**Kick-off: stationary dual-arm robot with five-fingered hands**

Our customer runs halls where robots learn household and packing tasks by doing them at a table. It operates the machines itself, and its own technicians repair them on site. We will build 100 a year.

What the robot must do:
- Work at a table 750 mm high. Both hands, pointing straight down with their fingertips at the table top, must reach one object on the centre line, 350 mm in front of the robot's middle. An elbow must be able to move aside while its hand stays put.
- Carry 5 kg per arm at the tool flange, hand and wrist camera included, with the arm stretched out level. The same total should be held in the fingers all day.
- Move a hand at 1.5 m/s, press with 8 N at any fingertip, and sense contact force at the wrist.
- See the work area from above, and see the object when a hand hides it.
- Hold still when power fails: a resting hand may sink 50 mm at most. The emergency stop is category 1.
- Run on 24 V DC and use about 400 W in normal work.

Limits: 600 x 750 mm of floor for the stand, which may be anchored to concrete; 1.8 m high with the arms down; 55 kg. The halls are dry.

It must fit:
- the customer's other grippers: six M4 on a 49 mm circle
- its depth cameras: 42 x 42 x 23 mm with two M3 holes 20 mm apart, and 90 x 25 x 25 mm with two M3 holes 45 mm apart.

Service: a spare arm fits either side, a hand is changed in 15 minutes, and a failed joint is changed on site, all with hand tools.

We are a small machine and sheet-metal shop that also prints plastic. We have no heat-treatment furnace, and this volume carries no injection moulds.

---

**Where the shoulders go**

A hand pointing down with its fingertips on the table puts the flange about 200 mm above it. With 161 mm from wrist pitch to flange, the wrist joint is then 1,111 mm above the floor. I take 256 mm for the upper arm and 210 mm for the forearm, 466 mm in all, and set the shoulder joints at 1,208 mm. The base is 107 mm across and the shoulder lies 240.5 mm along its axis.

| Base axis | Shoulder to wrist at the 350 mm point | Gravity torque on the first joint | Result |
|---|---|---|---|
| Straight out sideways | 465 of 466 mm | about 48 N m | no reach left |
| Upright beside the column | 378 mm | none | the shoulder barrel sweeps about 60 mm; the column is 53.5 mm away |
| Leaning 30° outward | 426 mm | about 24 N m | chosen |

A solid wedge gives the lean. Both arms are the same part; one is turned half round the column, so one spare fits either side. Only the hands, camera brackets and foot covers are mirrored.

With six axes the elbow is fixed once the hand's pose is set. A seventh lets it swing aside.

**What a stretched arm asks of its joints**

The flange is 627 mm from the shoulder, and an object in the fingers about 727 mm. Hand and camera take 0.6 kg, which leaves 4.4 kg. In the fingers that gives 9.81 × (4.4 × 0.727 + 0.6 × 0.70) = 35.5 N m at the shoulder, plus about 12.5 N m for the arm itself (estimated link masses).

| Joint | 5 kg at flange | 4.4 kg in fingers | Rated / peak |
|---|---|---|---|
| J2 shoulder pitch | 43 N m | 48 N m | 60 / 120 |
| J4 elbow pitch | 22 N m | 27 N m | 30 / 60 |
| J6 wrist pitch | 9 N m | 13 N m | 10 / 20 |

J1 sees half of J2's load. J3 and J5 see at most what J4 and J6 see, when the joint beyond is bent square. So three drive sizes serve fourteen joints: large for J1 and J2, medium for J3 and J4, small for J5 to J7.

Each drive has a frameless motor and a hollow strain wave reducer. At 3,000 rpm and 75 % efficiency:
- large: 264 W is 0.84 N m, × 100 × 0.75 = 63 N m at 180°/s
- medium: 160 W is 0.51 N m, × 80 × 0.75 = 31 N m at 225°/s
- small: 63 W is 0.20 N m, × 80 × 0.75 = 12 N m at 225°/s.

The small drive falls short in the fingers: J5 and J6 hold about 3 kg there continuously and the full load only for moments. Medium drives would cure it, but the wrist would grow from 58 to 74 mm where two hands work close together. The slim wrist is what I have drawn, but the load is what the brief asks for: before release, J5 and J6 must become medium drives, rated 30 N m against 13, on the thicker supply leads of J1 to J4. What the heavier wrist adds at J2 and at J4, which has only 3 N m to spare, whether the longer drives fit into the 210 mm forearm, and the room left between the hands then have to be worked out.

**Holding without power**

J1 to J4 use a sprung pin that drops between four spokes on the motor shaft. It needs 7 mm of length; the spring-applied disc brake of J5 to J7 needs 12 mm. The price is play: up to a quarter turn of the motor, or 0.9° at J2, 11 mm at the hand. J4 adds 9 mm and J1 about 6 mm; J6 will add 5 mm once it is a medium drive, with a pin of its own. The spoked wheel sits on a friction ring, which slips if the pin catches it in motion. The disc brakes hold 0.2 × 80 = 16 N m against 13.

Braking energy goes into a 2.2 ohm resistor on the base's bottom plate: 26² / 2.2 = 307 W, against 43 N m × 3.14 rad/s = 135 W from a shoulder lowering its load. The 307 W is what it draws, not what it can shed: it is rated 100 W, so its heating in repeated lowering has to be worked out before release, and a larger one fitted if it runs too hot.

**A hand with six drives**

One drive per joint would need eleven. Knuckles stand 18.5 mm apart and an actuator is 12 mm wide, so the palm has no second row beside the first. Tendons from the forearm would have to cross a tool roll of ±360°. So each finger has one linear actuator, and a crossed link curls its tip. The thumb has one drive to bend and one to swing.

At 150 N on a 9.9 mm lever, a straight long finger moves its tip 150 mm per radian of knuckle: 150 × 9.9 / 150 = 10 N, before friction. The thumb gives about 14 N. With a friction coefficient of 0.8, a pinch of the thumb against two fingers lifts 2 × 0.8 × 14 = 22 N, or 2.3 kg. Heavier things must lie across the curled fingers, whose screws lock themselves. That 4.4 kg stays there has to be tested, and the customer still has to say whether the hand must pinch such loads; if so, the thumb needs a stronger actuator, and more than two fingers must press against it, as two give only 20 of the 27 N needed.

**Stand and cameras**

The column is a 100 mm slotted profile, so wedges and camera bracket can be set in height; a welded post would fix them. Two loaded arms stretched forward put 96 N m into it: 96 N m × (0.985 m)² / (2 × 70 GPa × 3.7 × 10⁶ mm⁴) = 0.2 mm of lean at the wedges.

At peak torque the two shoulders put in 240 N m. The loaded robot's weight resists with 588 N × 0.33 m = 194 N m about the foot's front edge, so the foot is anchored at its corners.

The wide camera looks almost straight down from about 840 mm above the table. A small one beside each wrist looks at the grasp.

**Materials and processes at 100 a year**

| Pieces | Material | Process | What it asks of the shape |
|---|---|---|---|
| Column, wedges | 6063-T6, 6061-T6 | sawn from extruded bar | constant section |
| Foot, side plates, head bracket, foot covers | 6061-T6; bracket and covers 5052 | laser cut and deburred; bracket and covers bent | flat blanks |
| Arm base, six kinds of link | A356, T6 from the foundry | sand cast, machined | 4 mm walls on links, cores without knife edges |
| Motor housings, rear covers | 6061-T6 | turned | round steps, drilled holes |
| Roll flanges, motor shafts, hubs | 7075-T6 | turned | as above |
| Palm frames | 7075-T6 | milled | open pockets |
| Phalanges, fingertips | A356 | investment cast, reamed | pin holes straight across |
| Hand shells, caps, camera brackets | PA12 | powder printed | no tooling |
| Finger pads | silicone | moulded | a stem to pull on to |

Bought: reducers, motors, disc brakes, brake solenoids, bearings, encoder rings, hand actuators, cameras, and a 200 N, 7 N m force sensor. The load in the fingers puts about 4.7 N m on that sensor.

**Leads through the joints, one outside**

Power and CAN run from board to board through the hollow drives, with slim in-line plugs in each link. The camera's USB plug is 8.25 mm wide and the smaller bores are 8 mm, so its lead runs outside in a 25 mm conduit. Only the wrist strap grips the conduit; it slides through the other two and draws on slack lying on the foot. A loose turn of the lead crosses J7.

**Assembly and repair**

Drives are built and calibrated on the bench. Column, wedges and head camera come first, then each closed base, then the links outward, with leads plugged in before each link is closed. Hands are finished and tried on the bench. Each arm's foot cover goes on last, over the laid conduit.

For repair, an arm parts at any roll joint: peel back a rubber ring, undo twelve radial screws (six at the wrist), open the conduit's straps beyond the joint and unplug the leads. A hand comes off with one plug and three M4 screws, but one of these lies under the camera bracket, which must come off first.

**Check against the brief**

| Target | Verdict |
|---|---|
| Both hands at 350 mm | met: 426 of 466 mm used |
| Elbow moves aside | met: seven axes |
| 5 kg at flange | to be tested: joint torques suffice; the upper arm's web is estimated at 110 MPa at peak against 165 MPa yield, its fatigue life is still to be worked out, and the reducers' bearings need a load test |
| Same load in the fingers all day | missed: about 3 kg, the full load for moments; the fingers' hold on it is to be tested |
| 1.5 m/s | met with the arm stretched: 3.14 rad/s × 0.627 m = 1.97 m/s; missed toward or away from the shoulder while the hand keeps its direction, where the elbow gives at most 3.93 rad/s × 0.210 m = 0.82 m/s: J4 needs a drive of at least 410°/s, and more as the arm straightens, unless the customer can do without 1.5 m/s that way, which is not yet asked |
| 8 N at a fingertip | to be tested: 10 N before friction |
| Contact force at the wrist | met: six-axis sensor |
| Views from above and at the grasp | to be tested with the customer's cameras |
| Sinks 50 mm at most | to be tested: the pins' play alone gives about 31 mm, J6's included, and the friction rings may slip further as the pins catch the arm |
| Category 1 stop | to be tested: a stop loop brakes the motors, and supply is cut 0.5 s later |
| 24 V, 400 W | 24 V met; consumption to be tested |
| 600 x 750 mm floor | met: 520 x 640 mm |
| 1.8 m high | met: about 1,625 mm |
| 55 kg | 51.1 kg before the wrists grow, with the stand estimated; to be weighed |
| Dry halls | met: the covers need no seals there |
| Gripper and camera patterns | hole patterns met: six M4 on 49 mm, M3 holes 20 and 45 mm apart; the sensor's 38 mm pilot stands 2 mm proud, so grippers without a recess for it need a spacer ring, not in the model yet |
| Spare arm fits either side | met |
| Hand in 15 minutes, joint on site | to be tested |
| No furnace, no injection moulds | met |

Other weak spots: the arm joints have no hard stops, so only software limits protect the wires inside; stops at the ends of each range must be added before release: trailing ones for J1, J3 and J5, whose 356° leave only 4° for fixed lugs, and two in series for J7's two full turns. The conduit's slack on the foot can snag, and a loop that the arm draws in can catch a shoe and bring someone down. The loop rises to 330 mm above the floor, so on each side of the foot a cover of bent 1.5 mm sheet walls it in to 345 mm. Together the two covers close round the column, but for 24 mm between their ends and a low notch at the back for conduit and leads. They stay open at the top; that the conduit still slides freely has to be tried over the arm's whole range.

design.py (build123d, millimetres) builds the pieces and their assembly, and ends with product, the parts list, where each made piece names the folder of its shop programs. Part 1 of 4:

FILE: design.py
"""Two-arm manipulation robot: a slotted column, two seven-axis arms, two six-drive hands and three cameras."""
import math
from bisect import bisect
from collections import defaultdict, namedtuple
from functools import cache

from build123d import *


def sin(angle):
    return math.sin(math.radians(angle))


def cos(angle):
    return math.cos(math.radians(angle))


# ---------------------------------------------------------------- Sizes: stand
FOOT_WIDTH, FOOT_FRONT, FOOT_BACK, FOOT_THICK, FOOT_CORNER = 520, 330, 310, 15, 30
FENCE_X, FENCE_Y, FENCE_HEIGHT, FENCE_SHEET, FENCE_BEND, FENCE_GAP = (12, 258), 250, 330, 1.5, 2, 5  # the covers on the foot, round the conduits' slack
FENCE_TABS, FENCE_TAB, FENCE_NOTCH = (55, 203), 22, ((86, 188), 32)  # places and size of the screwed tabs; width and top of the notch for conduit and leads
GUSSET, GUSSET_WALL, GUSSET_HOLE = 90, 8, 60
COLUMN, COLUMN_TOP, COLUMN_WALL = 100, 1586, 3
SLOT_AT, SLOT_MOUTH, SLOT_LIP, SLOT_WIDTH, SLOT_DEPTH = 25, 10, 5, 20, 13  # 50 series profile, slot 10
FACE = COLUMN / 2
BASE_X, BASE_Z, LEAN = 103, 1000, 30
WEDGE_DEPTH, WEDGE_TIP, WEDGE_BOTTOM, WEDGE_FLANGE = 110, 143, 972, 6
WEDGE_ENDS, WEDGE_SCREWS = (956, 1046), (964, 1038)
SIDE_PLATE, SIDE_NOTCHES, SIDE_SCREWS = (100, 136, 10), (41, 98), ((-SLOT_AT, -18), (SLOT_AT, -118))
WRAPS, WRAP_HEIGHT, TIE_Z, COUPLER_Z = (1184, 1296), 111, 875, 1128
HEAD_Z, HEAD_WIDTH, HEAD_SHEET, HEAD_BEND, HEAD_CORNER = 1548, 72, 3, 4, 8
HEAD_LEGS, HEAD_ANGLES, HEAD_SCREW, HEAD_HOLE, HEAD_CAMERA_AT = (24, 50, 42), (40, 42), 14, 10, 21
HEAD_SPARE, SPARE_NUT_Z = (59, 6), 1494  # two empty holes in the head bracket; a spare nut, parked by a set screw, in the column's front

# ---------------------------------------------------------------- Sizes: arm
OFFSETS = (240.5, 0, 256, 0, 210, 0, 161)  # along the arm to J2, J4, J6 and the sensor's face
BANDS = (138.5, 155, 131, 107)  # middle of the bright band of J1, J3, J5 and J7, from the face or axis before it
RANGES = (178, 130, 178, 135, 178, 128, 360)
POSE = {"left": (-6.5, 80, -66, 59.5, 24, 35, 130), "right": (26, 82, 24.5, 44.5, -106, -45, -140)}
SEAM_WIDTH, CAP_DOME, CAP_ANGLES = 4, 3, (140, 320)
WALL, RING_THICK, RUN_GAP, DISH, RIM, CAP_WALL, CAP_LAP, CHANNEL, CHANNEL_ROOF = 4, 1, 0.5, 4, 8, 1.5, 2, 9, 2.8
HAUNCH = 2.5  # a disc link's web is so much thicker between the reducer's output and its skirt
FIT, TIGHT, LEAD = 0.02, 0.006, 0.3  # on the radius: play of a spigot, grip of a press fit; lead-in chamfer
STRETCH, TRIM_WALL, CLIP_FEET, BUS_IN, BUS_OUT = 0.6, 1.6, 4, -13, 3
SEAT = 0.006  # on the radius: one ring of each bearing is this tight, the other this loose or bonded
SPRING_ROOM, DOWEL_DEPTH, PIN_INSET, TUBE_STOP = 0.6, 5, 0.5, 0.8
SOLENOID, PLUNGER, SPOKES, SPOKE, WHEEL_THICK, SLIP_RING = (12, 8, 10.5), 3, 4, 5, 1.5, (0.5, 5)
LEAD_PITCH, LEAD_GROOVE, GUARD, PAD_RELIEF = 2.7, 12, 0.85, 2  # the motor's leads lie in a groove, behind a wall that guards them from the brake
BRAKE_BOLT_R, BRAKE_PILOT, DISC_R, BOARD_GAP = 16, 1, 13.9, 4  # the spring-applied brake: three M2 on 32
SCREWS = 6  # in a plain circle
TEN_SCREWS, SIX_SCREWS = [a for a in range(0, 360, 30) if a % 180 != 90], range(0, 360, 60)  # on an output, clear of the leads' channel
BEARING_WIDTH, BOARD, FLANGE, TUBE_TOP, O_RING, KEY, NOTCH = 4, 1.6, 3, 4, 0.8, 2, 6
TIE_ANGLES, COVER_ANGLES, BOARD_ANGLES, BRAKE_ANGLES = (0, 120, 240), (60, 180, 300), (60, 180, 300), (30, 150, 270)
MOUNT_DOWELS, KEY_ANGLE, KEY_PLAY = (60, 180), 300, 0.03  # each joint goes together one way only
DOWEL_PLAY, DOWEL_ZONE, PUSH_FIT = 0.05, 0.02, 0.01  # on the diameter: play of a dowel in the piece that comes off, true position of its holes, play of a lone pin
BASE_PLAY, WEDGE_ZONE = 0.1, 0.06  # play and true position at the arm's foot, whose dowels stand far apart in jig-drilled holes
DOWEL_FLOAT = 0.4  # a slot is so much longer than its dowel

# The joints' bus: outside diameter of the 24 V and 0 V leads, diameter of their plugs, length of the mated connector, amperes in steady use
Bus = namedtuple("Bus", "name lead plug length amps")
HEAVY, LIGHT = Bus("Heavy", 2.6, 4.6, 16, 30), Bus("Light", 1.8, 3, 11, 15)  # 2.5 and 1 mm2 in PTFE
CAN_PAIR, CAN_PLUG = 1.4, 2.6
BUSES = (HEAVY,) * 4 + (LIGHT,) * 4  # into J1 to J7 and the tool board


class Drive:
    """One size of joint drive. Its fixed parts lie below z = 0, and the reducer's output face stands FLANGE above."""

    def __init__(self, name, **sizes):
        self.name = name
        self.__dict__.update(sizes)
        self.z_gear = -self.gear
        self.z_seat = self.z_gear - self.lip
        self.z_wall = self.z_gear - 3
        self.z_seal = self.z_wall + BEARING_WIDTH + 1
        self.z_wave, self.z_nose = -1.5, -6.3
        self.z_plate, self.z_race = FLANGE - self.plate, self.z_gear + 5
        self.seal_r, self.hub_r = self.shaft_r + 3, self.out_r - 4
        self.groove_r, self.ledge_r = self.wave_r + 1.9, self.hub_r - 1.4
        self.z_stack = self.z_wall - 3
        self.z_cover = self.z_stack - self.stack - 3.5
        self.z_rear = self.z_cover - BEARING_WIDTH + SPRING_ROOM
        self.z_end = self.z_cover - 5.5
        self.z_brake = self.z_end - self.brake_room
        self.z_magnet, self.z_board = self.z_brake - 2.5, self.z_brake - BOARD_GAP
        self.z_rim = self.z_board if self.brake == "pin" else self.z_end - BRAKE_PILOT
        self.spigot_r, self.cover_r, self.cup_r = self.stator_r + 0.5, self.case_r - 0.3, self.case_r - 5.3
        self.pin_r = self.r - self.collar_pin[1] / 2 - 0.2
        self.board_screw_r, self.lead_r, self.solenoid_r = self.case_r - 3, self.cup_r + 2, self.cover_r - 7


# Each motor gives 0.076 N m/A and 3000 rpm at 24 V, and each reducer passes 75 %: watts cover the rated torque, and amps is the current at the peak torque.
# The gears are high-torque strain wave sets of sizes 20, 17 and 14, good for 64, 35 and 14 N m on average and 191, 113 and 58 N m for moments.
LARGE = Drive("Large", size=20, r=35, case_r=28, stator_r=25.5, rotor_r=16.5, wave_r=24.5, spline_r=28.4, out_r=23.8, mount_r=32, out_m=3, mount_m=3, radial_m=2.5, radials=12,
              shaft_r=10, bearing_r=13.5, tube_r=6, inner_r=9, bore_r=4.5, gear=23, lip=4, stack=21, band_r=40, band=6, ring=7, spigot=12, collar_pin=(4, 8), plate=6.5, web=7, roll_web=4,
              ratio=100, watts=264, amps=21, lead=2.2, rated=60, peak=120, speed=180, brake="pin", brake_room=7, seal=4, out_angles=TEN_SCREWS, out_dowels=(45, 270), bus=HEAVY, clip_at=9)
MEDIUM = Drive("Medium", size=17, r=30, case_r=24, stator_r=21.5, rotor_r=14, wave_r=21, spline_r=24.5, out_r=20.5, mount_r=27.5, out_m=3, mount_m=2.5, radial_m=2.5, radials=12,
               shaft_r=8.5, bearing_r=11.5, tube_r=5, inner_r=7.5, bore_r=4, gear=19, lip=3.5, stack=18, band_r=37, band=6, ring=7, spigot=11, collar_pin=(4, 8), plate=5.5, web=6, roll_web=4,
               ratio=80, watts=160, amps=13, lead=2, rated=30, peak=60, speed=225, brake="pin", brake_room=7, seal=3, out_angles=TEN_SCREWS, out_dowels=(45, 270), bus=HEAVY, clip_at=9)
SMALL = Drive("Small", size=14, r=25, case_r=20, stator_r=17.5, rotor_r=11.5, wave_r=17, spline_r=20.2, out_r=16.8, mount_r=22.8, out_m=2.5, mount_m=2, radial_m=2, radials=6,
              shaft_r=8.5, bearing_r=11.5, tube_r=5, inner_r=7.5, bore_r=4, gear=15, lip=3, stack=11, band_r=29, band=5, ring=6, spigot=9, collar_pin=(3, 6), plate=4.5, web=5, roll_web=3,
              ratio=80, watts=63, amps=5, lead=1.4, rated=10, peak=20, speed=225, brake="spring", brake_room=12, seal=3, out_angles=SIX_SCREWS, out_dowels=(30, 270), bus=LIGHT, clip_at=7)
DRIVES = (LARGE, LARGE, MEDIUM, MEDIUM, SMALL, SMALL, SMALL)

# A link has a barrel or disc about Y, from its seam to its end, and a neck down -Z to a roll joint.
# Rows of a neck: distance from the pitch axis, half width, y from and to, fullness.
Link = namedtuple("Link", "pitch roll radius seam end edge crown blend neck rim cap_r", defaults=(0, 0))
SECTIONS, SECTION_POINTS = 48, 20


def socket_row(k):
    d = DRIVES[2 * k]
    return OFFSETS[2 * k] - BANDS[k] - d.band / 2 - d.ring, d.band_r, -d.band_r, d.band_r, 2


def tube_row(k):
    d = DRIVES[2 * k]
    return BANDS[k] - d.band / 2 - RUN_GAP - d.ring, d.band_r, -d.band_r, d.band_r, 2


SHOULDER = Link(LARGE, LARGE, 40, -4, 52, 9, 3, 22,
                ((0, 24, 8, 47, 3), (25, 24, 5, 49, 3), (45, 25, 0, 47, 2.7), (62, 29, -12, 43, 2.3), (76, 36, -31, 41, 2.05), (87, 40, -39.5, 40, 2), socket_row(0)))
UPPER_ARM = Link(LARGE, MEDIUM, 40, 8, 47, 11, 0, 22,
                 ((0, 24, 15, 39, 3), (28, 26, 13, 41, 3), (44, 27, 10, 41, 2.8), (60, 28, -6, 39, 2.4), (80, 33, -29, 36, 2.05), (102, 35, -35, 35, 2), tube_row(1)), 43, 35)
ELBOW = Link(MEDIUM, MEDIUM, 35, -5, 47, 7, 3, 20,
             ((0, 21, 7, 42, 3), (22, 22, 4, 44, 3), (42, 24, -2, 44, 2.7), (60, 26, -8, 40, 2.3), (74, 31, -25, 38, 2.05), (86, 37, -36.5, 37, 2), socket_row(1)))
FOREARM = Link(MEDIUM, SMALL, 35, 9, 44, 10, 0, 20,
               ((0, 20, 16, 36, 3), (24, 21, 14, 38, 3), (39, 22, 11, 38, 2.7), (51, 24, -7, 35, 2.3), (64, 28, -25.5, 32.5, 2), (84, 30, -30, 30, 2), tube_row(2)), 40, 31)
WRIST = Link(SMALL, SMALL, 29, 0, 50, 7, 2, 16,
             ((0, 17, 9, 46, 3), (18, 18, 7, 47.5, 3), (35, 18.6, 3, 43, 2.4), (48, 20, -7, 35.5, 2.1), (58, 26, -23, 30.5, 2.05), (66, 29, -28.6, 29, 2), socket_row(2)))
WRIST_TUBE = Link(SMALL, SMALL, 29, 4, 35, 10, 0, 16,
                  ((0, 17, 10, 27, 3), (20, 18, 9, 29, 3), (30.5, 20, 7, 29, 2.7), (36, 23, -13, 29, 2.4), (41, 25.5, -23, 29, 2.2), (50, 27.5, -27.5, 29, 2.05),
                   (68, 29, -29, 29, 2), tube_row(3)), 31, 24.5)
LINKS = {"Shoulder": SHOULDER, "Upper arm": UPPER_ARM, "Elbow": ELBOW, "Forearm": FOREARM, "Wrist": WRIST, "Wrist tube": WRIST_TUBE}
ACROSS = Rot(-90, 0, 0)  # turns Z onto a link's pitch axis, and Y toward its neck

BASE_TOP = tube_row(0)[0]
BASE_ROWS = ((53.5, 0), (50.5, 19), (44.6, 47), (41, 80), (40.2, 105), (LARGE.band_r, BASE_TOP))  # radius, height
BASE_ROOM_R, BASE_SCREW_R, BASE_SEAT, SCALLOP = 36, 47, 12, 12
BOTTOM_R, BOTTOM_THICK, BOTTOM_SCREW_R = 43, 3, 39.2
CONTROLLER_R, CONTROLLER_SCREW_R, CONTROLLER_POSTS, HEADER_AT = 32, 28, (10, 12), (-18, 6)
PANEL_X, PANEL_BOSS, PANEL_Z, PANEL, PANEL_WINDOW, PANEL_SCREWS = 44, (50, 75), 42, (44, 60, 2), (32, 48), (19, 26)
POWER_AT, NETWORK_AT, BUTTON_AT, AERIAL_AT = (-6, -15), (6, 2), (-7, 15), (8, 18)  # on the panel, across and up
PLUG_LENGTHS, BOOT = (36, 20), 18
INLET_X, INLET_PITCH, INLET_HEIGHT, CONTROLLER_BUS, STOP_AT = 26, 7, 7, (24, 14), (22, -17)  # on the controller board
DUMP, DUMP_HOLE, DUMP_PITCH, DUMP_LEG, DUMP_DRILL, DUMP_AT, DUMP_OHMS = (20.7, 15.8, 5), 5.3, 10.2, 6, 1.7, (-21, -15), 2.2  # braking resistor, a TO-247, and where its legs enter that board
SERVICE_LOOP, BUS_TIER = (39.5, 56), 45  # heights between which the leads' slack lies in the base
RATING_PLATE = (80, 124, 70)  # from and to up the base, degrees round it
TOOL_R, SENSOR_THICK, SENSOR_SCREW_R, TOOL_FLOOR, TOOL_PORT_Z = 28, 20, 17, 4, 17
TOOL_CIRCLE, TOOL_PILOT_R = 49, 19
TOOL_LENGTH = OFFSETS[6] - SENSOR_THICK - BANDS[3] - SMALL.band / 2
TOOL_BOARD_R, TOOL_POST, TOOL_POST_R, TOOL_POST_ANGLES = 18, 20, 13, (30, 210)
TOOL_POWER_AT, TOOL_CAN_AT = (12, -1), (-7.5, -1)  # sockets under the tool board
TOOL_SOCKET_ANGLE, TOOL_BUTTON_ANGLES = 90, (140, 320)
TOOL_LEADS = ((TOOL_SOCKET_ANGLE, 7, -4), *((angle, 12.5, 4) for angle in TOOL_BUTTON_ANGLES))  # angle and radius on the tool board, side of the loop

# ---------------------------------------------------------------- Sizes: hand (the right one; Z along the tool, palm toward -Y, thumb at +X)
HANDS = {"left": -1, "right": 1}
ADAPTER_R, ADAPTER = 30, 14
ADAPTER_FLOOR, SPIGOT_ANGLES, SPIGOT_SEAT, SPIGOT_KEY, KEY_SLOT = (2.3, 5), (90, 210, 330), 25, (0, -13), 5  # the hand's coupling
FINGER_Y = 5
KNUCKLES = {"index": (29.5, 102, 5), "middle": (11, 105, 2), "ring": (-7.5, 102, -0.5), "little": (-26, 94, -2.5)}  # x, z, splay
CURL = {"left": {"index": 4, "middle": 3, "ring": 5, "little": 8, "thumb": 0}, "right": {"index": 0, "middle": 0, "ring": 5, "little": 8, "thumb": 0}}
GRASP = {"index": 30, "middle": 36, "ring": 42, "little": 48, "thumb": 8}  # round a can
# First phalanx, the actuator's tail pin (y, z), how far its motor lies beside its screw, the bracket's spine (y from and to), range, newtons at the rod
Digit = namedtuple("Digit", "name first tail fold spine curl force")
FINGER, THUMB = Digit("Finger", 40, (-3.5, -68), 0, (1.8, 6), 85, 150), Digit("Thumb", 21, (-10, -37), 8, (4, 8), 50, 150)
SERVO_MOTOR, SERVO_FLAT, CLEVIS = (10, 20), 3.8, 3.5
TIP_LENGTHS = {"Long": 47, "Medium": 35, "Short": 30}
TIPS = {"index": "Long", "middle": "Long", "ring": "Long", "little": "Medium", "thumb": "Short"}
TONGUE, CHEEK_GAP, FINGER_WIDTH, LINK_THICK, LINK_SLOT, PIN, PAD = 8, 8.6, 14, 2, 2.4, 2, 20
SPINE, SPINE_SCREWS = FINGER.spine, (-15, -38)
ROOT_CRANK, ROOT_ANGLE, LINK_CRANK, LINK_ANGLE, ROD_CRANK, ROD_ANGLE = 5, 55, 6.2, 45, 11.5, 65
THUMB_AXIS, THUMB_FOOT, THUMB_OUT, THUMB_UP, THUMB_RISE, TURRET_R, THUMB_SWING = (27, -22), 43, 29, 38.5, 38, 11, (-25, 90)
THUMB_POSE = 8
GEARMOTOR_Z, GEARMOTOR_HEIGHT, GEARMOTOR_BACK, GEARMOTOR_SIDE, GEARMOTOR_SCREWS = 30, 12, 15, -24, (-20.2, -13.5)
FORK_WALL, FORK_R, FORK_DOWELS, BUSH_R, JOURNALS, SPINDLE_TOP = 4, 7, ((-21.5, -11), 4.5), 4, (2.5, 3), 9
FORK_HALF = GEARMOTOR_HEIGHT / 2 + 0.2 + FORK_WALL
BLOCK, WAIST, PLATE, RIB = 37, 41, 2.5, 3.5
BLOCK_TOP = ((BLOCK / 2, 27.5), (16, 33.5), (3, 33.5), (0, 30.5, 3.2), (-15, 30.5), (-15, 22, 3.2), (-BLOCK / 2, 22))  # stepped round the actuators' tails
PLATE_Y, BLOCK_Y = FINGER_Y + SPINE[1], THUMB_AXIS[1] + GEARMOTOR_BACK + FORK_WALL
RIB_Y = PLATE_Y - RIB
FRAME_SCREWS, PALM_SCREWS, BACK_SCREWS = ((-11, 3), (11, 3)), ((-16, 20), (-1, 20)), ((-15.5, 36), (15.5, 36))
FRAME_DOWELS, PALM_POSTS, BACK_PADS = ((-12, 10), (6, 9.5)), ((-16.4, 84), (1.4, 85)), ((-16, 74), (19, 74))
HAND_BOARD, HAND_BOARD_AT, HAND_POSTS, HAND_POST = (36, 38), (-7, 61), ((-16.2, 72), (1, 46)), 18
FINGER_SOCKETS, FINGER_LEADS, SOCKET_ROW, THUMB_SOCKET = (12.3, 4.1, -4.1, -12.3), (11, 7, -8, -22), 4.5, (14.5, -6)  # on the hand board
PALM_ROWS = ((ADAPTER + 0.5, -28, 28, -24, 22, 2.3), (28, -33, 35, -23, 20, 2.8), (45, -35, 38, -22, 19, 3.4),
             (70, -36, 40, -20, 18, 4), (90, -37, 41, -14, 17, 4.5), (106, -36, 40, -11, 16, 4.5))  # z, x from and to, y from and to, fullness
SHELL, SHELL_SPLIT = 1.6, -2
CAMERA_AT, CAMERA_TILT, CAMERA_TURN, CLAMP_TURN, CAMERA_PLATE, CLAMP_WALL, CLAMP_SCREW = (70, -36, 50), 38, -7, -27, 5, 4, 37
WRIST_CAMERA, HEAD_CAMERA = (42, 42, 23), (90, 25, 25)  # two M3 holes 20 and 45 apart
HOOD, HOOD_NOTCHES = 1.6, ((1, 11), (-1, -3))  # of the bracket, round the wrist camera; side and place of the notches for prising it out
CAMERA_SOCKET = -10  # from the middle of the wrist camera's side
VENTS, VENT_PITCH, SYNC_COVER = 21, 3, (12, 2.2)  # on the head camera
CLAMP_WINDOW, KNUCKLE_NOTCH = (17, 6), (6, 84)  # width and floor: where the camera's clamp leaves the adapter bare, and in the shells' seam beside the index finger

PITCHES = {2: 0.4, 2.5: 0.45, 3: 0.5, 4: 0.7, 5: 0.8, 6: 1, 8: 1, 10: 1.5}  # M8 x 1 is the round connectors' thread
CAP_HEADS = {2: 3.8, 2.5: 4.5, 3: 5.5, 4: 7, 5: 8.5, 6: 10, 8: 13}


# ---------------------------------------------------------------- Features
# A hole runs down -Z from its place: diameter, depth, depth of thread, countersink, reamed, flat-bottomed.
Bore = namedtuple("Bore", "place d depth tap sink ream flat", defaults=(0, 0, False, False))
FLIP = Rot(180, 0, 0)


def clearance(m):
    return {2: 2.4, 2.5: 2.9, 3: 3.4, 4: 4.5, 5: 5.5, 6: 6.6, 8: 9, 10: 11}[m]


def plain(places, m, depth):
    return [Bore(p, clearance(m), depth + 0.5) for p in places]


def tapped(places, m, depth):
    return [Bore(p, m, depth + 2 * PITCHES[m], depth) for p in places]


def sunk(places, m, depth, below=0):
    """Holes for ISO 10642 screws, whose heads lie so far below the face."""
    return [Bore(p, clearance(m), depth + 0.5, sink=2.24 * m + 2 * below) for p in places]


def doweled(places, d, depth, tight=False, play=DOWEL_PLAY):
    """Reamed for a dowel: tight in the piece that keeps it, a slip fit in the other."""
    return [Bore(p, d - 0.02 if tight else d + play, depth + 0.5, ream=True) for p in places]


def spaced(first=0, count=SCREWS):
    return [first + 360 * k / count for k in range(count)]


def circle(r, z, angles):
    return [Rot(0, 0, a) * Pos(r, 0, z) for a in angles]


def radial(r, z, angles):
    return [p * Rot(0, 90, 0) for p in circle(r, z, angles)]


def moved(places, by):
    return [p * (by if isinstance(by, Location) else Pos(0, 0, by)) for p in places]


def turned(*corners, at=Location(), mode=Mode.ADD):
    """Revolves corners (radius, z) about Z; a third number chamfers that corner."""
    points = []
    for before, here, after in zip(corners[-1:] + corners[:-1], corners, corners[1:] + corners[:1]):
        p = Vector(here[:2])
        points += [p + (Vector(q[:2]) - p).normalized() * here[2] for q in (before, after)] if len(here) > 2 else [p]
    with BuildSketch(Plane(at * Plane.XZ.location)) as section:
        Polygon(*points, align=None)
    return revolve(section.sketch, Axis(at), mode=mode)


def ring(inner, outer, z0, z1, **how):
    return turned((inner, z0), (outer, z0), (outer, z1), (inner, z1), **how)


def block(x, y, z, corner=0, at=Location(), mode=Mode.ADD):
    """A box from and to along each axis, with its edges along Z rounded."""
    with BuildSketch(Plane(at * Pos(sum(x) / 2, sum(y) / 2, z[0]))) as plan:
        RectangleRounded(x[1] - x[0], y[1] - y[0], corner) if corner else Rectangle(x[1] - x[0], y[1] - y[0])
    return extrude(plan.sketch, z[1] - z[0], mode=mode)


def both(width):
    return -width / 2, width / 2


def rounded(*corners):
    """A face through corners (x, y); a third number rounds that corner."""
    turns = []
    for before, here, after in zip(corners[-1:] + corners[:-1], corners, corners[1:] + corners[:1]):
        p = Vector(here[:2])
        back, on = ((Vector(q[:2]) - p).normalized() for q in (before, after))
        run = here[2] / math.tan(math.radians(back.get_angle(on)) / 2) if len(here) > 2 else 0
        turns.append((p + back * run, -back, p + on * run))
    edges = []
    for (start, way, end), (following, _, _) in zip(turns, turns[1:] + turns[:1]):
        edges += [Edge.make_tangent_arc(start, way, end)] if start != end else []
        edges.append(Edge.make_line(end, following))
    face = Face(Wire(edges))
    return face if face.normal_at().Z > 0 else -face


@cache
def drill_shape(d, depth, tap, sink, flat):
    core = d - PITCHES[d] if tap else d
    mouth = [(sink / 2 + 0.1, 0.1), (d / 2, (d - sink) / 2)] if sink else [(d / 2, 0.1)]
    thread = [(d / 2, -tap), (core / 2, -tap)] if tap else []
    with BuildPart() as hole:
        turned((0, 0.1), *mouth, *thread, (core / 2, -depth), (0, -depth - (0 if flat else 0.3 * core)))
    return hole.part


def dowel_slots(places, d, depth):
    """Where a pilot centres a bought unit, its dowels take torque on the flanks of slots, and are free in radius, along X of these places."""
    with BuildSketch(*map(Plane, places)) as slots:
        SlotOverall(d + DOWEL_FLOAT, d + DOWEL_PLAY)
    extrude(slots.sketch, -depth - 0.5, mode=Mode.SUBTRACT)


def drill(bores):
    for flat in (True, False):
        if shapes := [b.place * drill_shape(b.d, b.depth, b.tap, b.sink, b.flat) for b in bores if b.flat == flat]:
            add(shapes, mode=Mode.SUBTRACT)


# ---------------------------------------------------------------- Flowing skins
def along(rows, x):
    """The row at x, on curves that pass through the given rows and never overshoot them."""
    x = min(max(x, rows[0][0]), rows[-1][0])
    k = min(bisect([r[0] for r in rows], x), len(rows) - 1) - 1
    h = rows[k + 1][0] - rows[k][0]
    t, slope = (x - rows[k][0]) / h, slopes(rows)
    return [(1 + 2 * t) * (1 - t) ** 2 * a + t * (1 - t) ** 2 * h * p + t * t * (3 - 2 * t) * b + t * t * (t - 1) * h * q
            for a, b, p, q in zip(rows[k][1:], rows[k + 1][1:], slope[k], slope[k + 1])]


@cache
def slopes(rows):
    rates = [[(v - u) / (b[0] - a[0]) for u, v in zip(a[1:], b[1:])] for a, b in zip(rows, rows[1:])]
    return [rates[0], *([2 * p * q / (p + q) if p * q > 0 else 0 for p, q in zip(a, b)] for a, b in zip(rates, rates[1:])), rates[-1]]


def closed(points):
    """A smooth closed outline through the points, in four arcs."""
    count, p = len(points) // 4, points * 2
    way = lambda k: ((p[k + 1] - p[k - 1]) * 8 - p[k + 2] + p[k - 2]) / 12
    return Wire([Edge.make_spline(p[k:k + count + 1], [way(k), way(k + count)], parameters=list(range(count + 1)), scale=False)
                 for k in range(2, len(points), count)])


def outside(link, x, y, z):
    """How far a point lies outside a link's skin: a barrel with a round edge and a crown, blended into its neck."""
    radial, axial = math.hypot(x, z) - link.radius + link.edge, y - link.end + link.edge + link.crown * (x * x + z * z) / link.radius ** 2
    barrel = math.hypot(max(radial, 0), max(axial, 0)) + min(max(radial, axial), 0) - link.edge
    half, y0, y1, full = along(link.neck, -z)
    deep = (y1 - y0) / 2
    neck = ((abs(x / half) ** full + abs((y - y0 - deep) / deep) ** full) ** (1 / full) - 1) * min(half, deep) + max(z, 0) ** 2 / 20
    fade = min(max((y - link.seam) / 12, 0), 1) * min(max((link.end + 2 - y) / 14, 0), 1)
    blend = 0.01 + link.blend * fade * fade * (3 - 2 * fade)
    return min(barrel, neck) - max(1 - abs(barrel - neck) / blend, 0) ** 3 * blend / 6


@cache
def skin_points(link):
    """Half sections of a link: square to the roll axis along the neck, then fanning round to the seam."""
    top, throat = link.neck[-1][0], link.radius + 3
    run = top - throat
    to = lambda y, z: math.degrees(math.atan2(throat + z, y - link.seam))
    stations = ((0, top, 0), (run - 16, throat + 16, 0), (run + 16, throat, 12), (run + 56, throat, to(link.end, 0)),
                (run + 84, throat, to(link.end, link.radius - link.edge)), (run + 110, throat, to(link.end - link.edge - link.crown, link.radius)), (run + 165, throat, 90))
    sections = []
    for k in range(SECTIONS):
        level, tilt = along(stations, stations[-1][0] * k / (SECTIONS - 1))
        at = lambda x, u: (x, link.seam + u * cos(tilt), -level + u * sin(tilt))

        def reach(u, dx, du):
            near, far = 0, min(120, u / -du) if du < 0 and tilt > 12 else 120
            for _ in range(20):
                mid = (near + far) / 2
                near, far = (near, mid) if outside(link, *at(mid * dx, u + mid * du)) > 0 else (mid, far)
            return near

        start = max(sum(along(link.neck, level)[1:3]) / 2 - link.seam, tilt / 3 if tilt else -99)
        back, front = reach(start, 0, 1), reach(start, 0, -1)
        middle, deep = start + (back - front) / 2, (back + front) / 2
        wide, points = reach(middle, 1, 0), []
        for j in range(SECTION_POINTS + 1):
            turn = 180 * j / SECTION_POINTS + 4 * sin(720 * j / SECTION_POINTS)
            way = Vector(wide * sin(turn), deep * cos(turn)).normalized()
            length = reach(middle, way.X, way.Y)
            points.append(Vector(at(length * way.X, middle + length * way.Y)))
        sections.append(points)
    return sections


@cache
def skin(link, wall=0):
    """The link's outer body, or with a wall the room inside it."""
    sections = []
    for k, points in enumerate(skin_points(link)):
        if wall:
            steps = [Vector(0.5, 0, 0), Vector(0, 0.5 * (k < SECTIONS - 1), 0), Vector(0, 0, 0.5 * (k > 0))]
            points = [p - Vector(*(outside(link, *(p + s)) - outside(link, *(p - s)) for s in steps)).normalized() * wall for p in points]
        sections.append(closed(points + [Vector(-p.X, p.Y, p.Z) for p in points[-2:0:-1]]))
    return Solid.make_loft(sections)


# ---------------------------------------------------------------- Joint drives
def cover_screws(d, r):
    return radial(r, d.z_end + 3, COVER_ANGLES)


def fixed_screws(d, r, key=False):
    return radial(r, -RUN_GAP - d.ring / 2 - PIN_INSET * key, [KEY_ANGLE] if key else spaced(15, d.radials))


def output_screws(d, r, key=False):
    return radial(r, d.band + d.ring / 2, [KEY_ANGLE] if key else spaced(15, d.radials))


def motor_housing_bores(d):
    return (plain(circle(d.mount_r, d.z_gear, spaced(30)), d.mount_m, d.lip) + tapped(circle(d.mount_r, d.z_gear, TIE_ANGLES), d.mount_m, d.lip + 1.2)
            + doweled(circle(d.mount_r, d.z_gear, MOUNT_DOWELS), d.mount_m, d.lip, True) + sunk(cover_screws(d, d.case_r), 2, d.case_r - d.spigot_r, 0.2))


def make_motor_housing(d):
    """Flange and pilot for the reducer; seats for the seal, the locating bearing, the stator and the rear cover."""
    pilot, seal, floor, seat = d.wave_r + 0.1 - FIT, d.seal_r, d.z_wall + BEARING_WIDTH, d.bearing_r + FIT / 2
    nose, step = seal + 2, d.z_cover + 3
    with BuildPart() as housing:
        turned((seal, d.z_seal + d.seal, LEAD), (nose, d.z_seal + d.seal, LEAD), (nose, d.z_seal + 0.5), (pilot, d.z_seal - 0.5), (pilot, d.z_gear), (d.r - FIT, d.z_gear),
               (d.r - FIT, d.z_seat, LEAD), (d.case_r - FIT, d.z_seat), (d.case_r - FIT, d.z_end, LEAD), (d.spigot_r, d.z_end, LEAD), (d.spigot_r, step),
               (d.stator_r, step, LEAD), (d.stator_r, d.z_stack), (d.stator_r - 0.6, d.z_stack), (d.stator_r - 0.6, d.z_wall),
               (seat, d.z_wall, LEAD), (seat, floor), (d.bearing_r - 1.2, floor), (d.bearing_r - 1.2, d.z_seal), (seal, d.z_seal))
        drill(motor_housing_bores(d))
    return housing.part


def solenoid_place(d):
    return Pos(0, d.solenoid_r, d.z_cover) * FLIP


def solenoid_screw(d, r):
    return radial(r, d.z_end - 2.8, [90])


def brake_bolts(z):
    return moved(circle(BRAKE_BOLT_R, z, BRAKE_ANGLES), FLIP)


def board_screws(d, z):
    return moved(circle(d.board_screw_r, z, BOARD_ANGLES), FLIP)


def brake_lead(d):
    return (4.2, d.solenoid_r + 3) if d.brake == "pin" else (4.4, d.board_screw_r)


def lead_groove(d, z0, z1):
    block((d.cup_r + GUARD, d.r), both(LEAD_GROOVE), (z0, z1), NOTCH / 2, mode=Mode.SUBTRACT)


def rear_cover_bores(d):
    if d.brake == "pin":
        brake = tapped(board_screws(d, d.z_rim), 2, 5.5) + sunk(solenoid_screw(d, d.cover_r), 2, d.cover_r - d.cup_r, 0.2)
    else:
        brake = tapped(brake_bolts(d.z_rim), 2, d.z_cover - d.z_rim + 1)
    return brake + tapped(cover_screws(d, d.spigot_r), 2, 3.9)


def make_rear_cover(d):
    """The rear bearing slides in it on a wave washer. Its cup holds a pin brake and carries the board, or is only the pilot of a spring-applied brake."""
    floor, seat = d.z_rear - SPRING_ROOM, d.bearing_r + SEAT
    with BuildPart() as cover:
        turned((seat, d.z_cover, LEAD), (d.spigot_r - FIT, d.z_cover, LEAD), (d.spigot_r - FIT, d.z_end), (d.cover_r, d.z_end), (d.cover_r, d.z_rim, LEAD),
               (d.cup_r, d.z_rim, LEAD), (d.cup_r, d.z_end), (d.bearing_r - 1.2, d.z_end), (d.bearing_r - 1.2, floor), (seat, floor))
        lead_groove(d, d.z_rim, d.z_cover)
        if d.brake == "pin":
            block((0, d.r), both(LEAD_GROOVE), (d.z_rim, d.z_rim + PAD_RELIEF), mode=Mode.SUBTRACT)
            block(both(SOLENOID[0] + 0.1), (-SOLENOID[1] / 2, SOLENOID[1] / 2 + 0.1), (0, d.z_cover - d.z_rim), 2, at=solenoid_place(d), mode=Mode.SUBTRACT)
        drill(rear_cover_bores(d))
    return cover.part


def key_place(d):
    return Pos(d.shaft_r - 1.2, 0, d.z_stack - d.stack / 2) * Rot(0, 90, 0)


def make_key():
    """DIN 6885 A, 2 x 2 x 6."""
    with BuildPart() as key:
        with BuildSketch():
            SlotOverall(3 * KEY, KEY)
        extrude(amount=KEY)
    return key.part


def brake_pin_place(d):
    return radial(d.shaft_r, d.z_end - 0.5, [0])


def motor_shaft_bores(d):
    return doweled(brake_pin_place(d) * (d.brake == "spring"), PIN, 3, True)


def make_motor_shaft(d):
    """Hollow and stepped: a nose for the wave generator, two short bearing seats with collar and rotor between, and a tail for the brake, over which the rear bearing slides."""
    r, nose, tail, seat, bore = d.shaft_r + SEAT, d.inner_r + 2 * TIGHT, d.shaft_r - FIT, d.inner_r - SEAT, d.inner_r - 1.5
    front, rear = d.z_wall + BEARING_WIDTH, d.z_brake - 1
    with BuildPart() as shaft:
        turned((bore, d.z_nose), (nose, d.z_nose, LEAD), (nose, front), (r, front, LEAD), (r, d.z_wall), (d.shaft_r + 1, d.z_wall), (d.shaft_r + 1, d.z_stack), (r, d.z_stack),
               (r, d.z_rear), (tail, d.z_rear - 0.1), (tail, rear, LEAD), (seat, rear, LEAD), (seat, d.z_brake + BEARING_WIDTH), (bore, d.z_brake + BEARING_WIDTH))
        add(key_place(d) * make_key(), mode=Mode.SUBTRACT)
        drill(motor_shaft_bores(d))
    return shaft.part


def make_spacer(d):
    with BuildPart() as spacer:
        ring(d.shaft_r + 0.05, d.shaft_r + 1.2, 0, d.z_stack - d.stack - d.z_rear - BEARING_WIDTH)
    return spacer.part


def make_shield(d):
    """Keeps the motor's field from the encoders."""
    with BuildPart() as shield:
        with BuildSketch():
            Circle(d.spigot_r - 0.2)
            Circle(d.bearing_r + 0.3, mode=Mode.SUBTRACT)
        extrude(amount=0.5)
        lead_groove(d, 0, 0.5)
    return shield.part


def make_wire_tube(d):
    """Turns with the output and slides in its two bearings: it guards the wires from the motor shaft, and is the back iron of the output's magnet ring."""
    top, r = TUBE_TOP - TUBE_STOP, d.tube_r - SEAT
    with BuildPart() as tube:
        turned((d.bore_r, top), (r, top, LEAD), (r, d.z_magnet, LEAD), (d.bore_r, d.z_magnet))
    return tube.part


def output_bores(d, z, thick, at=Location()):
    return sunk([at * p for p in circle(d.out_r, z, d.out_angles)], d.out_m, thick)


def output_slots(d, z, thick, at=Location()):
    return [at * p for p in circle(d.out_r, z, d.out_dowels)], d.mount_m, thick


def roll_flange_bores(d):
    wall = d.r - d.out_r - 2
    return (output_bores(d, FLANGE + d.roll_web, d.roll_web) + tapped(output_screws(d, d.r), d.radial_m, wall)
            + doweled(output_screws(d, d.r, key=True), d.collar_pin[0], wall - 1, True))


def make_roll_flange(d):
    """Its rim is the bright band of a roll joint; the next link is keyed and screwed round its spigot."""
    top, web, recess, skirt = d.band + d.spigot, FLANGE + d.roll_web, d.out_r + 4.1, d.spline_r + 0.3
    with BuildPart() as flange:
        turned((d.inner_r, FLANGE, LEAD), (skirt, FLANGE), (skirt, 0, LEAD), (d.band_r, 0, LEAD), (d.band_r, d.band, LEAD), (d.r - FIT, d.band), (d.r - FIT, top, LEAD),
               (d.r - 3, top, LEAD), (d.r - 3, d.band + d.ring), (recess, d.band + d.ring, LEAD), (recess, web), (d.inner_r, web, LEAD))
        drill(roll_flange_bores(d))
        dowel_slots(*output_slots(d, web, d.roll_web))
    return flange.part


def make_output_hub(d):
    """Pressed into the reducer's output down to its ledge, it shuts in the grease, holds the wire tube against a shoulder, and centres the next link or the roll flange."""
    rim, nose, seat, stop = d.hub_r + 2 * TIGHT, d.inner_r - FIT, d.tube_r - SEAT - 2 * TIGHT, TUBE_TOP - TUBE_STOP
    with BuildPart() as hub:
        turned((d.bore_r, stop), (seat, stop), (seat, -0.8, LEAD), (nose, -0.8, LEAD), (nose, 0), (rim, 0, LEAD), (rim, FLANGE - 0.2), (nose, FLANGE - 0.2),
               (nose, FLANGE + 2, LEAD), (d.bore_r, FLANGE + 2, 1.2))
    return hub.part


def brake_gap(d):
    """Radius and half angle of the middle line of a gap between two spokes."""
    r = d.solenoid_r - PLUNGER / 2 - 0.5 + NOTCH / 2
    return r, 180 / SPOKES - math.degrees((SPOKE + NOTCH) / 2 / r)


def make_brake_wheel(d):
    """Without power the solenoid's plunger drops between its spokes. It sits on a friction ring, and slips there if it is caught while turning."""
    hub, seat, step = d.shaft_r + 1.5, d.shaft_r + SLIP_RING[0], d.z_rear - SLIP_RING[1]
    rim, (r, half) = d.solenoid_r + PLUNGER / 2, brake_gap(d)
    with BuildPart() as wheel:
        turned((seat, d.z_rear - 0.5, LEAD), (hub, d.z_rear - 0.5), (hub, d.z_brake + WHEEL_THICK), (rim, d.z_brake + WHEEL_THICK), (rim, d.z_brake),
               (d.shaft_r, d.z_brake), (d.shaft_r, step), (seat, step))
        with BuildSketch(Plane.XY.offset(d.z_brake)):
            for angle in spaced(90, SPOKES):
                SlotArc(Edge.make_circle(r, start_angle=angle - half, end_angle=angle + half), NOTCH)
        extrude(amount=WHEEL_THICK, mode=Mode.SUBTRACT)
    return wheel.part


def make_slip_ring(d):
    """A corrugated spring band, drawn as the room that it fills and a little into shaft and wheel."""
    return make_ring(d.shaft_r - 2 * FIT, d.shaft_r + SLIP_RING[0] + FIT, SLIP_RING[1])


def make_wave_washer(d):
    """Drawn flat, and 0.2 into the outer ring that it presses on."""
    return make_ring(d.bearing_r - 1.3, d.bearing_r - 0.1, SPRING_ROOM + 0.2)


def make_drive_board(d):
    with BuildPart() as board:
        with BuildSketch():
            Circle(d.cover_r)
            Circle(d.bore_r + 0.5, mode=Mode.SUBTRACT)
            with Locations(*circle(d.board_screw_r, 0, BOARD_ANGLES)):
                Circle(1.1, mode=Mode.SUBTRACT)
        extrude(amount=BOARD)
    return board.part


def bus_width(bus):
    return 2 * bus.lead + CAN_PAIR


def bus_lift(bus):
    """How high the middle of the leads lies over a drive board, where they bend into its bore."""
    return 1.5 * bus.lead - 1


def make_lead_clip(bus):
    """Soldered to a drive board and crimped on the leads over a silicone liner, it takes pull and twist off their joints."""
    with BuildPart() as clip:
        block(both(bus_width(bus) + 1), both(1.5), (0, bus_lift(bus) + bus.lead / 2 + 0.5))
        block(both(2 * CLIP_FEET + 1.5), both(1.5), (0, 0.3))
        with BuildSketch(Plane.XZ), Locations((0, bus_lift(bus))):
            SlotOverall(bus_width(bus) - 0.2, bus.lead - 0.2)
        extrude(amount=1, both=True, mode=Mode.SUBTRACT)
    return clip.part


def make_lead_sleeve(bus):
    """Wrapped round the threaded leads and stuck in a link's channel with silicone, it guards them from its edges and takes pull off the connector."""
    with BuildPart() as sleeve:
        with BuildSketch():
            SlotOverall(bus_width(bus) + 0.9, bus.lead + 0.9)
            SlotOverall(bus_width(bus) + 0.1, bus.lead + 0.1, mode=Mode.SUBTRACT)
        extrude(amount=3, both=True)
    return sleeve.part


def plug_pitch(bus):
    return (bus.plug + CAN_PLUG) / 2 - 0.1


def make_bus_connector(bus):
    # Three keyed in-line plugs and sockets, each slim enough for a wire tube or a channel; drawn mated and as one piece
    with BuildPart() as connector:
        with BuildSketch():
            Circle(CAN_PLUG / 2)
            with Locations(*((x, 0) for x in both(2 * plug_pitch(bus)))):
                Circle(bus.plug / 2)
        extrude(amount=bus.length / 2, both=True)
    return connector.part


def flexspline_bores(d):
    angles, wall = spaced(30) + list(TIE_ANGLES), d.r - d.spline_r
    return ([Bore(p, CAP_HEADS[d.mount_m] + 2.4, d.gear - RUN_GAP - tie_grip(d), flat=True) for p in circle(d.mount_r + 1, -RUN_GAP, angles)]
            + plain(circle(d.mount_r, -RUN_GAP, angles), d.mount_m, d.gear) + [Bore(p, d.radial_m, wall - 0.5, wall - 0.6, flat=True) for p in fixed_screws(d, d.r)]
            + [Bore(p, d.collar_pin[0] - 0.02, d.r - d.pin_r, flat=True) for p in fixed_screws(d, d.r, key=True)])


def tie_grip(d):
    return 12.4 - d.lip


def make_flexspline(d):
    """The reducer's fixed part: hat flexspline on the outer ring of the crossed-roller bearing."""
    race, z, wall, top = d.spline_r + 0.03, d.z_race, d.wave_r + 0.1, d.z_plate - 0.4
    with BuildPart() as fixed:
        turned((wall, d.z_gear, LEAD), (d.r - FIT, d.z_gear, LEAD), (d.r - FIT, -RUN_GAP), (race, -RUN_GAP), (race, z + 2), (race + 0.7, z), (race, z - 2),
               (race, d.z_gear + 1.5), (wall + 0.5, d.z_gear + 1.5), (wall + 0.5, top), (wall, top))
        ring(d.groove_r - 0.55, d.groove_r + 0.55, d.z_gear, d.z_gear + 0.8 * O_RING, mode=Mode.SUBTRACT)
        drill(flexspline_bores(d))
        dowel_slots(moved(circle(d.mount_r, d.z_gear, MOUNT_DOWELS), FLIP), d.mount_m, DOWEL_DEPTH)
    return fixed.part


def circular_spline_bores(d):
    return ([Bore(p, d.out_m, d.plate - 0.6, d.plate - 0.7, flat=True) for p in circle(d.out_r, FLANGE, d.out_angles)]
            + [Bore(p, d.mount_m - 0.02, d.roll_web + 0.3, flat=True) for p in circle(d.out_r, FLANGE, d.out_dowels)])


def make_circular_spline(d):
    """The reducer's output: a cup whose wall is circular spline and inner ring of the crossed-roller bearing. Its face lies over the gear, and takes the screws."""
    z, teeth, mouth = d.z_race, d.wave_r + 0.7, d.ledge_r - 1.3
    with BuildPart() as output:
        turned((mouth, 0), (d.hub_r, 0), (d.hub_r, FLANGE, LEAD), (d.spline_r, FLANGE, 1), (d.spline_r, z + 2), (d.spline_r + 0.7, z), (d.spline_r, z - 2),
               (d.spline_r, d.z_gear + 2), (teeth, d.z_gear + 2), (teeth, d.z_plate), (mouth, d.z_plate))
        ring(d.ledge_r - 0.55, d.ledge_r + 0.55, -0.8 * O_RING, 0, mode=Mode.SUBTRACT)
        drill(circular_spline_bores(d))
    return output.part


def make_wave_generator(d):
    """A lip in its bore stops the motor shaft from behind and the wire tube's bearing from the front; the seal runs on its hardened and ground hub."""
    hub, lip, seat, floor = d.z_wall + BEARING_WIDTH + 0.2, d.inner_r - 0.9, d.inner_r - SEAT, d.z_wave - BEARING_WIDTH
    boss, front, back = d.inner_r + 2, d.z_plate - 0.5, -d.gear / 2 - 0.6
    with BuildPart() as wave:
        turned((seat, d.z_wave, LEAD), (boss, d.z_wave), (boss, front), (d.wave_r, front), (d.wave_r, back), (d.shaft_r, back), (d.shaft_r, hub, 0.5), (d.inner_r, hub, LEAD),
               (d.inner_r, d.z_nose), (lip, d.z_nose), (lip, floor), (seat, floor))
    return wave.part


def make_stator(d):
    """Lamination stack with its end turns."""
    with BuildPart() as stator:
        ring(d.rotor_r + 0.4, d.stator_r - FIT, d.z_stack - d.stack, d.z_stack)
        ring(d.rotor_r + 1, d.stator_r - 0.9, d.z_stack - d.stack - 2.5, d.z_stack + 2.5)
    return stator.part


def make_rotor(d):
    with BuildPart() as rotor:
        turned((d.shaft_r + FIT, d.z_stack, LEAD), (d.rotor_r, d.z_stack), (d.rotor_r, d.z_stack - d.stack), (d.shaft_r + FIT, d.z_stack - d.stack))
        block((0, d.shaft_r + 0.9), both(KEY + FIT), (d.z_stack - d.stack, d.z_stack), mode=Mode.SUBTRACT)
    return rotor.part


def make_ring(inner, outer, width):
    with BuildPart() as part:
        ring(inner, outer, 0, width)
    return part.part


def make_shaft_seal(d):
    """Its lip faces the reducer's grease, and is drawn into the hub that it presses on."""
    lip, seat = d.shaft_r - 0.15, d.seal_r + 0.15
    with BuildPart() as seal:
        turned((lip + 0.6, 0), (seat, 0, LEAD), (seat, d.seal), (seat - 0.9, d.seal), (seat - 0.9, 0.9), (lip + 1.1, 0.9), (lip + 0.6, d.seal), (lip, d.seal - 0.4))
    return seal.part


def make_motor_magnet(d):
    """A track of 2 mm poles on the rim of a steel carrier, whose sleeve screens it from the output's ring."""
    with BuildPart() as magnet:
        ring(d.shaft_r, d.shaft_r + 4.8, 0, 2)
        ring(d.shaft_r + 0.8, d.shaft_r + 2.3, 0, 1.4, mode=Mode.SUBTRACT)
    return magnet.part


def make_output_magnet(d):
    """Magnetised across; on the steel tube it gives its chip, under its rim, 45 mT radially and 29 mT tangentially."""
    return make_ring(d.tube_r + 0.04, d.inner_r - 0.3, d.z_brake - 0.3 - d.z_magnet)


def make_bearing_ring(bore, outer, which):
    """One ring of a thin sealed ball bearing; the balls are counted with the outer one."""
    split = bore + 1
    with BuildPart() as part:
        seat, track = (bore, split) if which == "inner" else (outer, split + 0.03)
        turned((seat, 0, 0.2), (seat, BEARING_WIDTH, 0.2), (track, BEARING_WIDTH, 0.4 if which == "outer" else 0.1), (track, 0, 0.4 if which == "outer" else 0.1))
    return part.part


def make_o_ring(r):
    """Lies inside the screw circles, squeezed by a fifth."""
    with BuildPart() as seal:
        Torus(r, O_RING / 2)
    return seal.part


def solenoid_bores(d):
    return tapped([solenoid_place(d).inverse() * p for p in solenoid_screw(d, d.solenoid_r + SOLENOID[1] / 2)], 2, 2.8)


def make_solenoid(d):
    # Drawn under power and in one piece with its plunger, which stands 2 further out without power
    with BuildPart() as solenoid:
        block(both(SOLENOID[0]), both(SOLENOID[1]), (0, SOLENOID[2]), 2)
        turned((0, SOLENOID[2]), (PLUNGER / 2, SOLENOID[2]), (PLUNGER / 2 - 0.2, SOLENOID[2] + 0.2), (0, SOLENOID[2] + 0.2))
        drill(solenoid_bores(d))
    return solenoid.part


def brake_body_bores(d):
    return plain(brake_bolts(d.z_brake), 2, d.brake_room) + tapped(board_screws(d, d.z_brake), 2, 4)

def make_brake_body(d):
    """End plate with its pilot, armature, and magnet with coil and springs. Bolts, board posts and the motor's leads all lie outside the coil."""
    bore, pilot, rim = d.shaft_r + 1.6, d.cup_r - FIT, d.case_r - 0.5
    with BuildPart() as body:
        turned((bore, d.z_end - 0.1), (pilot, d.z_end - 0.1, LEAD), (pilot, d.z_rim), (rim, d.z_rim), (rim, d.z_brake, LEAD), (DISC_R, d.z_brake), (DISC_R, d.z_brake + 0.5), (bore, d.z_brake + 0.5))
        ring(0, DISC_R + 0.3, d.z_end - 3.2, d.z_end - 1.8, mode=Mode.SUBTRACT)
        lead_groove(d, d.z_brake, d.z_end)
        drill(brake_body_bores(d))
    return body.part


def make_brake_disc(d):
    """Floats along the shaft, so that both its faces bear; a pin in the shaft drives it by the slot in its hub."""
    with BuildPart() as disc:
        ring(d.shaft_r, d.shaft_r + 1.2, d.z_end - 6.5, d.z_rear - 0.3)
        block((0, d.r), both(PIN + 0.04), (brake_pin_place(d)[0].position.Z - PIN / 2 - 0.4, d.z_rear), mode=Mode.SUBTRACT)
        ring(d.shaft_r, DISC_R, d.z_end - 3.1, d.z_end - 1.9)
    return disc.part


# ---------------------------------------------------------------- Arm links
def roll_place(link):
    """Where the drive of a link's roll joint lies: under a barrel link's socket, or upside down in a disc link's tube."""
    d, top = link.roll, link.neck[-1][0]
    return Pos(0, 0, -top - d.ring - RUN_GAP) * FLIP if link.rim else Pos(0, 0, -top - d.ring - d.band)


def pitch_place(link):
    """Where the pitch drive lies in a barrel link."""
    return Pos(0, link.seam + link.pitch.z_seat, 0) * Rot(90, 0, 0)


def collar_bores(d, screws, at):
    """Spigot and shoulder locate a roll joint; its radial screws clamp the collar and take the bending in shear."""
    r = d.band_r - RING_THICK
    return sunk([at * p for p in screws(d, r)], d.radial_m, r - d.r, 0.15)


def key_depth(d):
    return d.ring - 0.6


def key_slot(d, mouth):
    """Open to the collar's mouth, it slides over the joint's one dowel: that takes torque on its flanks, and is free in height and radius."""
    block((d.r - 1, d.band_r), both(d.collar_pin[0] + KEY_PLAY), both(2 * key_depth(d)), at=mouth * Rot(0, 0, KEY_ANGLE), mode=Mode.SUBTRACT)


def drive_seat(d, at):
    """The end of a tube that holds a roll drive: a step for the black ring, a bore and a shoulder."""
    step, inner = -RUN_GAP - d.ring, d.r - 1.5
    turned((d.r, -RUN_GAP, LEAD), (d.band_r - RING_THICK, -RUN_GAP), (d.band_r - RING_THICK, step), (d.band_r - 2.5, step), (d.band_r - 2.5, d.z_seat - 4),
           (inner, d.z_seat - 4), (inner, d.z_seat), (d.r - 0.5, d.z_seat), (d.r - 0.5, step), (d.r, step), at=at)
    ring(0, d.r, d.z_seat, step + 1, at=at, mode=Mode.SUBTRACT)
    key_slot(d, at * Pos(0, 0, -RUN_GAP))


def barrel_link_bores(link):
    d = link.pitch
    return (tapped([pitch_place(link) * p for p in circle(d.mount_r, d.z_seat, spaced(30))], d.mount_m, RIM + 1.2) + collar_bores(link.roll, output_screws, roll_place(link))
            + doweled([pitch_place(link) * p for p in circle(d.mount_r, d.z_seat, MOUNT_DOWELS)], d.mount_m, RIM + 1))


@cache
def barrel_room(link):
    """The cast hollow of a barrel link. It narrows into the collar at 45 degrees, so that its core has no knife edge."""
    d = link.roll
    throat, top = d.r - 1.5, d.band + d.spigot + 3.3
    with BuildPart() as room:
        add(skin(link, WALL))
        turned((throat, 0), (throat + RIM, 0), (throat + RIM, top + RIM), (throat, top), at=roll_place(link), mode=Mode.SUBTRACT)
    return room.part


def make_barrel_link(link):
    """Rises from a roll flange into the closed barrel that holds a pitch drive."""
    d, case = link.roll, link.pitch.case_r
    step, top = d.band + d.ring, d.band + d.spigot + 0.3
    with BuildPart() as part:
        add(skin(link))
        add(barrel_room(link), mode=Mode.SUBTRACT)
        turned((case, link.seam, LEAD), (link.radius - 2, link.seam), (link.radius - 2, link.seam + RIM), (case, link.seam + RIM), at=ACROSS)
        turned((d.r, d.band, LEAD), (d.band_r - RING_THICK, d.band), (d.band_r - RING_THICK, step), (d.r, step), at=roll_place(link))
        ring(0, d.r, step - 1, top, at=roll_place(link), mode=Mode.SUBTRACT)
        key_slot(d, roll_place(link) * Pos(0, 0, d.band))
        drill(barrel_link_bores(link))
    return part.part


def web_level(link):
    """The underside of a disc link's web, which lies on the reducer's output."""
    return link.seam - SEAM_WIDTH - link.pitch.z_seat + FLANGE


def cap_screws(link, level):
    return circle(link.cap_r - CAP_LAP - 4, level, CAP_ANGLES)


def cap_floor(link):
    """The top of the web, from the rim that the cap lies on."""
    return web_level(link) + link.pitch.web - link.rim


def cap_seat(link):
    return min(cap_floor(link) + 4.6, 1)


def disc_link_bores(link):
    d, top = link.pitch, link.rim + cap_floor(link)
    return output_bores(d, top, d.web, ACROSS) + tapped([ACROSS * p for p in cap_screws(link, top)], 2, d.web + 1) + collar_bores(link.roll, fixed_screws, roll_place(link))


@cache
def disc_room(link):
    """The cast hollow of a disc link, with a bay under the cap for the bus connector, and the channel that takes the wires on into the neck."""
    web = web_level(link)
    with BuildPart() as room:
        add(skin(link, WALL))
        ring(0, link.radius - 2, web - HAUNCH - 1.5, link.end, at=ACROSS, mode=Mode.SUBTRACT)
        block(both(CHANNEL), (link.pitch.inner_r + 3, link.radius + 2), (web - HAUNCH - 3, web + CHANNEL_ROOF), 2, at=ACROSS)
        block(both(math.ceil(2 * link.roll.bus.plug + CAN_PLUG + 1)), (link.pitch.inner_r + 3, link.cap_r - CAP_LAP - 1), (web - HAUNCH - 3, web + link.pitch.web + 3), 4, at=ACROSS)
    return room.part


def make_disc_link(link):
    """Covers a pitch drive's reducer, is screwed to its output under the cap, and holds the next roll drive in its tube."""
    web, skirt, mouth, hub = web_level(link), link.radius - WALL + 0.8, link.cap_r - CAP_LAP, link.pitch.inner_r
    top, seat = web + link.pitch.web, link.pitch.spline_r + 0.3
    with BuildPart() as part:
        add(skin(link))
        add(disc_room(link), mode=Mode.SUBTRACT)
        ring(0, 2 * link.radius, link.rim, link.end + 1, at=ACROSS, mode=Mode.SUBTRACT)
        turned((0, 0), (skirt, 0), (skirt, web - HAUNCH), (seat, web - HAUNCH), (seat, web), (hub, web, LEAD), (hub, web + DISH), (hub + DISH + 1, web + DISH), (hub + DISH + 1, top),
               (mouth, top), (mouth, link.end), (0, link.end), at=ACROSS, mode=Mode.SUBTRACT)
        drive_seat(link.roll, roll_place(link))
        drill(disc_link_bores(link))
        dowel_slots(*output_slots(link.pitch, top, link.pitch.web, ACROSS))
    return part.part


def make_cap(link):
    """A shallow dome on the link's rim, with a lip in the mouth and two screw bosses that stand on the web."""
    lip, floor, seat = link.cap_r - CAP_LAP - 0.25, cap_floor(link), cap_seat(link)
    with BuildPart() as cap:
        with BuildSketch(Plane.XZ):
            with BuildLine():
                TangentArc((0, CAP_DOME), (link.cap_r, 1), tangent=(1, 0))
                Polyline((link.cap_r, 1), (link.cap_r, 0), (lip, 0), (lip, -1.2), (lip - 0.4, -1.7), (lip - 1.2, -1.7), (lip - 1.2, 0))
                TangentArc((0, CAP_DOME - CAP_WALL), (lip - 1.2, 0), tangent=(1, 0))
                Line((0, CAP_DOME), (0, CAP_DOME - CAP_WALL))
            make_face()
        revolve(axis=Axis.Z)
        for place in cap_screws(link, 0):
            ring(0, 3.4, floor, 1, at=place)
            ring(0, 2.24, seat, CAP_DOME, at=place, mode=Mode.SUBTRACT)
        drill(sunk(cap_screws(link, seat), 2, 5))
    return cap.part


def make_trim_ring(d):
    """Stretched over the radial screws of a roll joint; drawn at its free size."""
    free = d.band_r - RING_THICK - STRETCH
    return make_ring(free, free + TRIM_WALL, d.ring - 0.4)


def make_seam_ring(link):
    """Stretched on the pitch drive's rim, it closes the seam between barrel and disc."""
    return make_ring(link.pitch.r - STRETCH, link.radius - 0.5, SEAM_WIDTH - RUN_GAP)


# ---------------------------------------------------------------- Arm base and controller
J1_PLACE = Pos(0, 0, BANDS[0] - LARGE.band / 2)
PANEL_PLACE = Plane((PANEL_X, 0, PANEL_Z), x_dir=(0, 1, 0), z_dir=(1, 0, 0)).location


def base_screws(z):
    return circle(BASE_SCREW_R, z, spaced(45, 4))


def base_dowels():
    return circle(BASE_SCREW_R + 1, 0, (90, 250))


def scallops():
    return [Bore(p, SCALLOP, PANEL_BOSS[1] - BASE_SEAT, flat=True) for p in circle(BASE_SCREW_R + 1, PANEL_BOSS[1], spaced(45, 4))]


def bottom_screws(z):
    return moved(circle(BOTTOM_SCREW_R, z, spaced(60, 3)), FLIP)


def controller_screws(z):
    return circle(CONTROLLER_SCREW_R, z, spaced(60, 3))


def panel_screws(z):
    return [Pos(i * PANEL_SCREWS[0], j * PANEL_SCREWS[1], z) for i in (-1, 1) for j in (-1, 1)]


def base_bores():
    return (plain(moved(base_screws(0), FLIP), 5, BASE_SEAT) + tapped(bottom_screws(BOTTOM_THICK + 0.2), 2.5, 6.5) + doweled(moved(base_dowels(), FLIP), 5, 6, play=BASE_PLAY)
            + tapped([PANEL_PLACE * p for p in panel_screws(0)], 2.5, 5) + collar_bores(LARGE, fixed_screws, J1_PLACE))
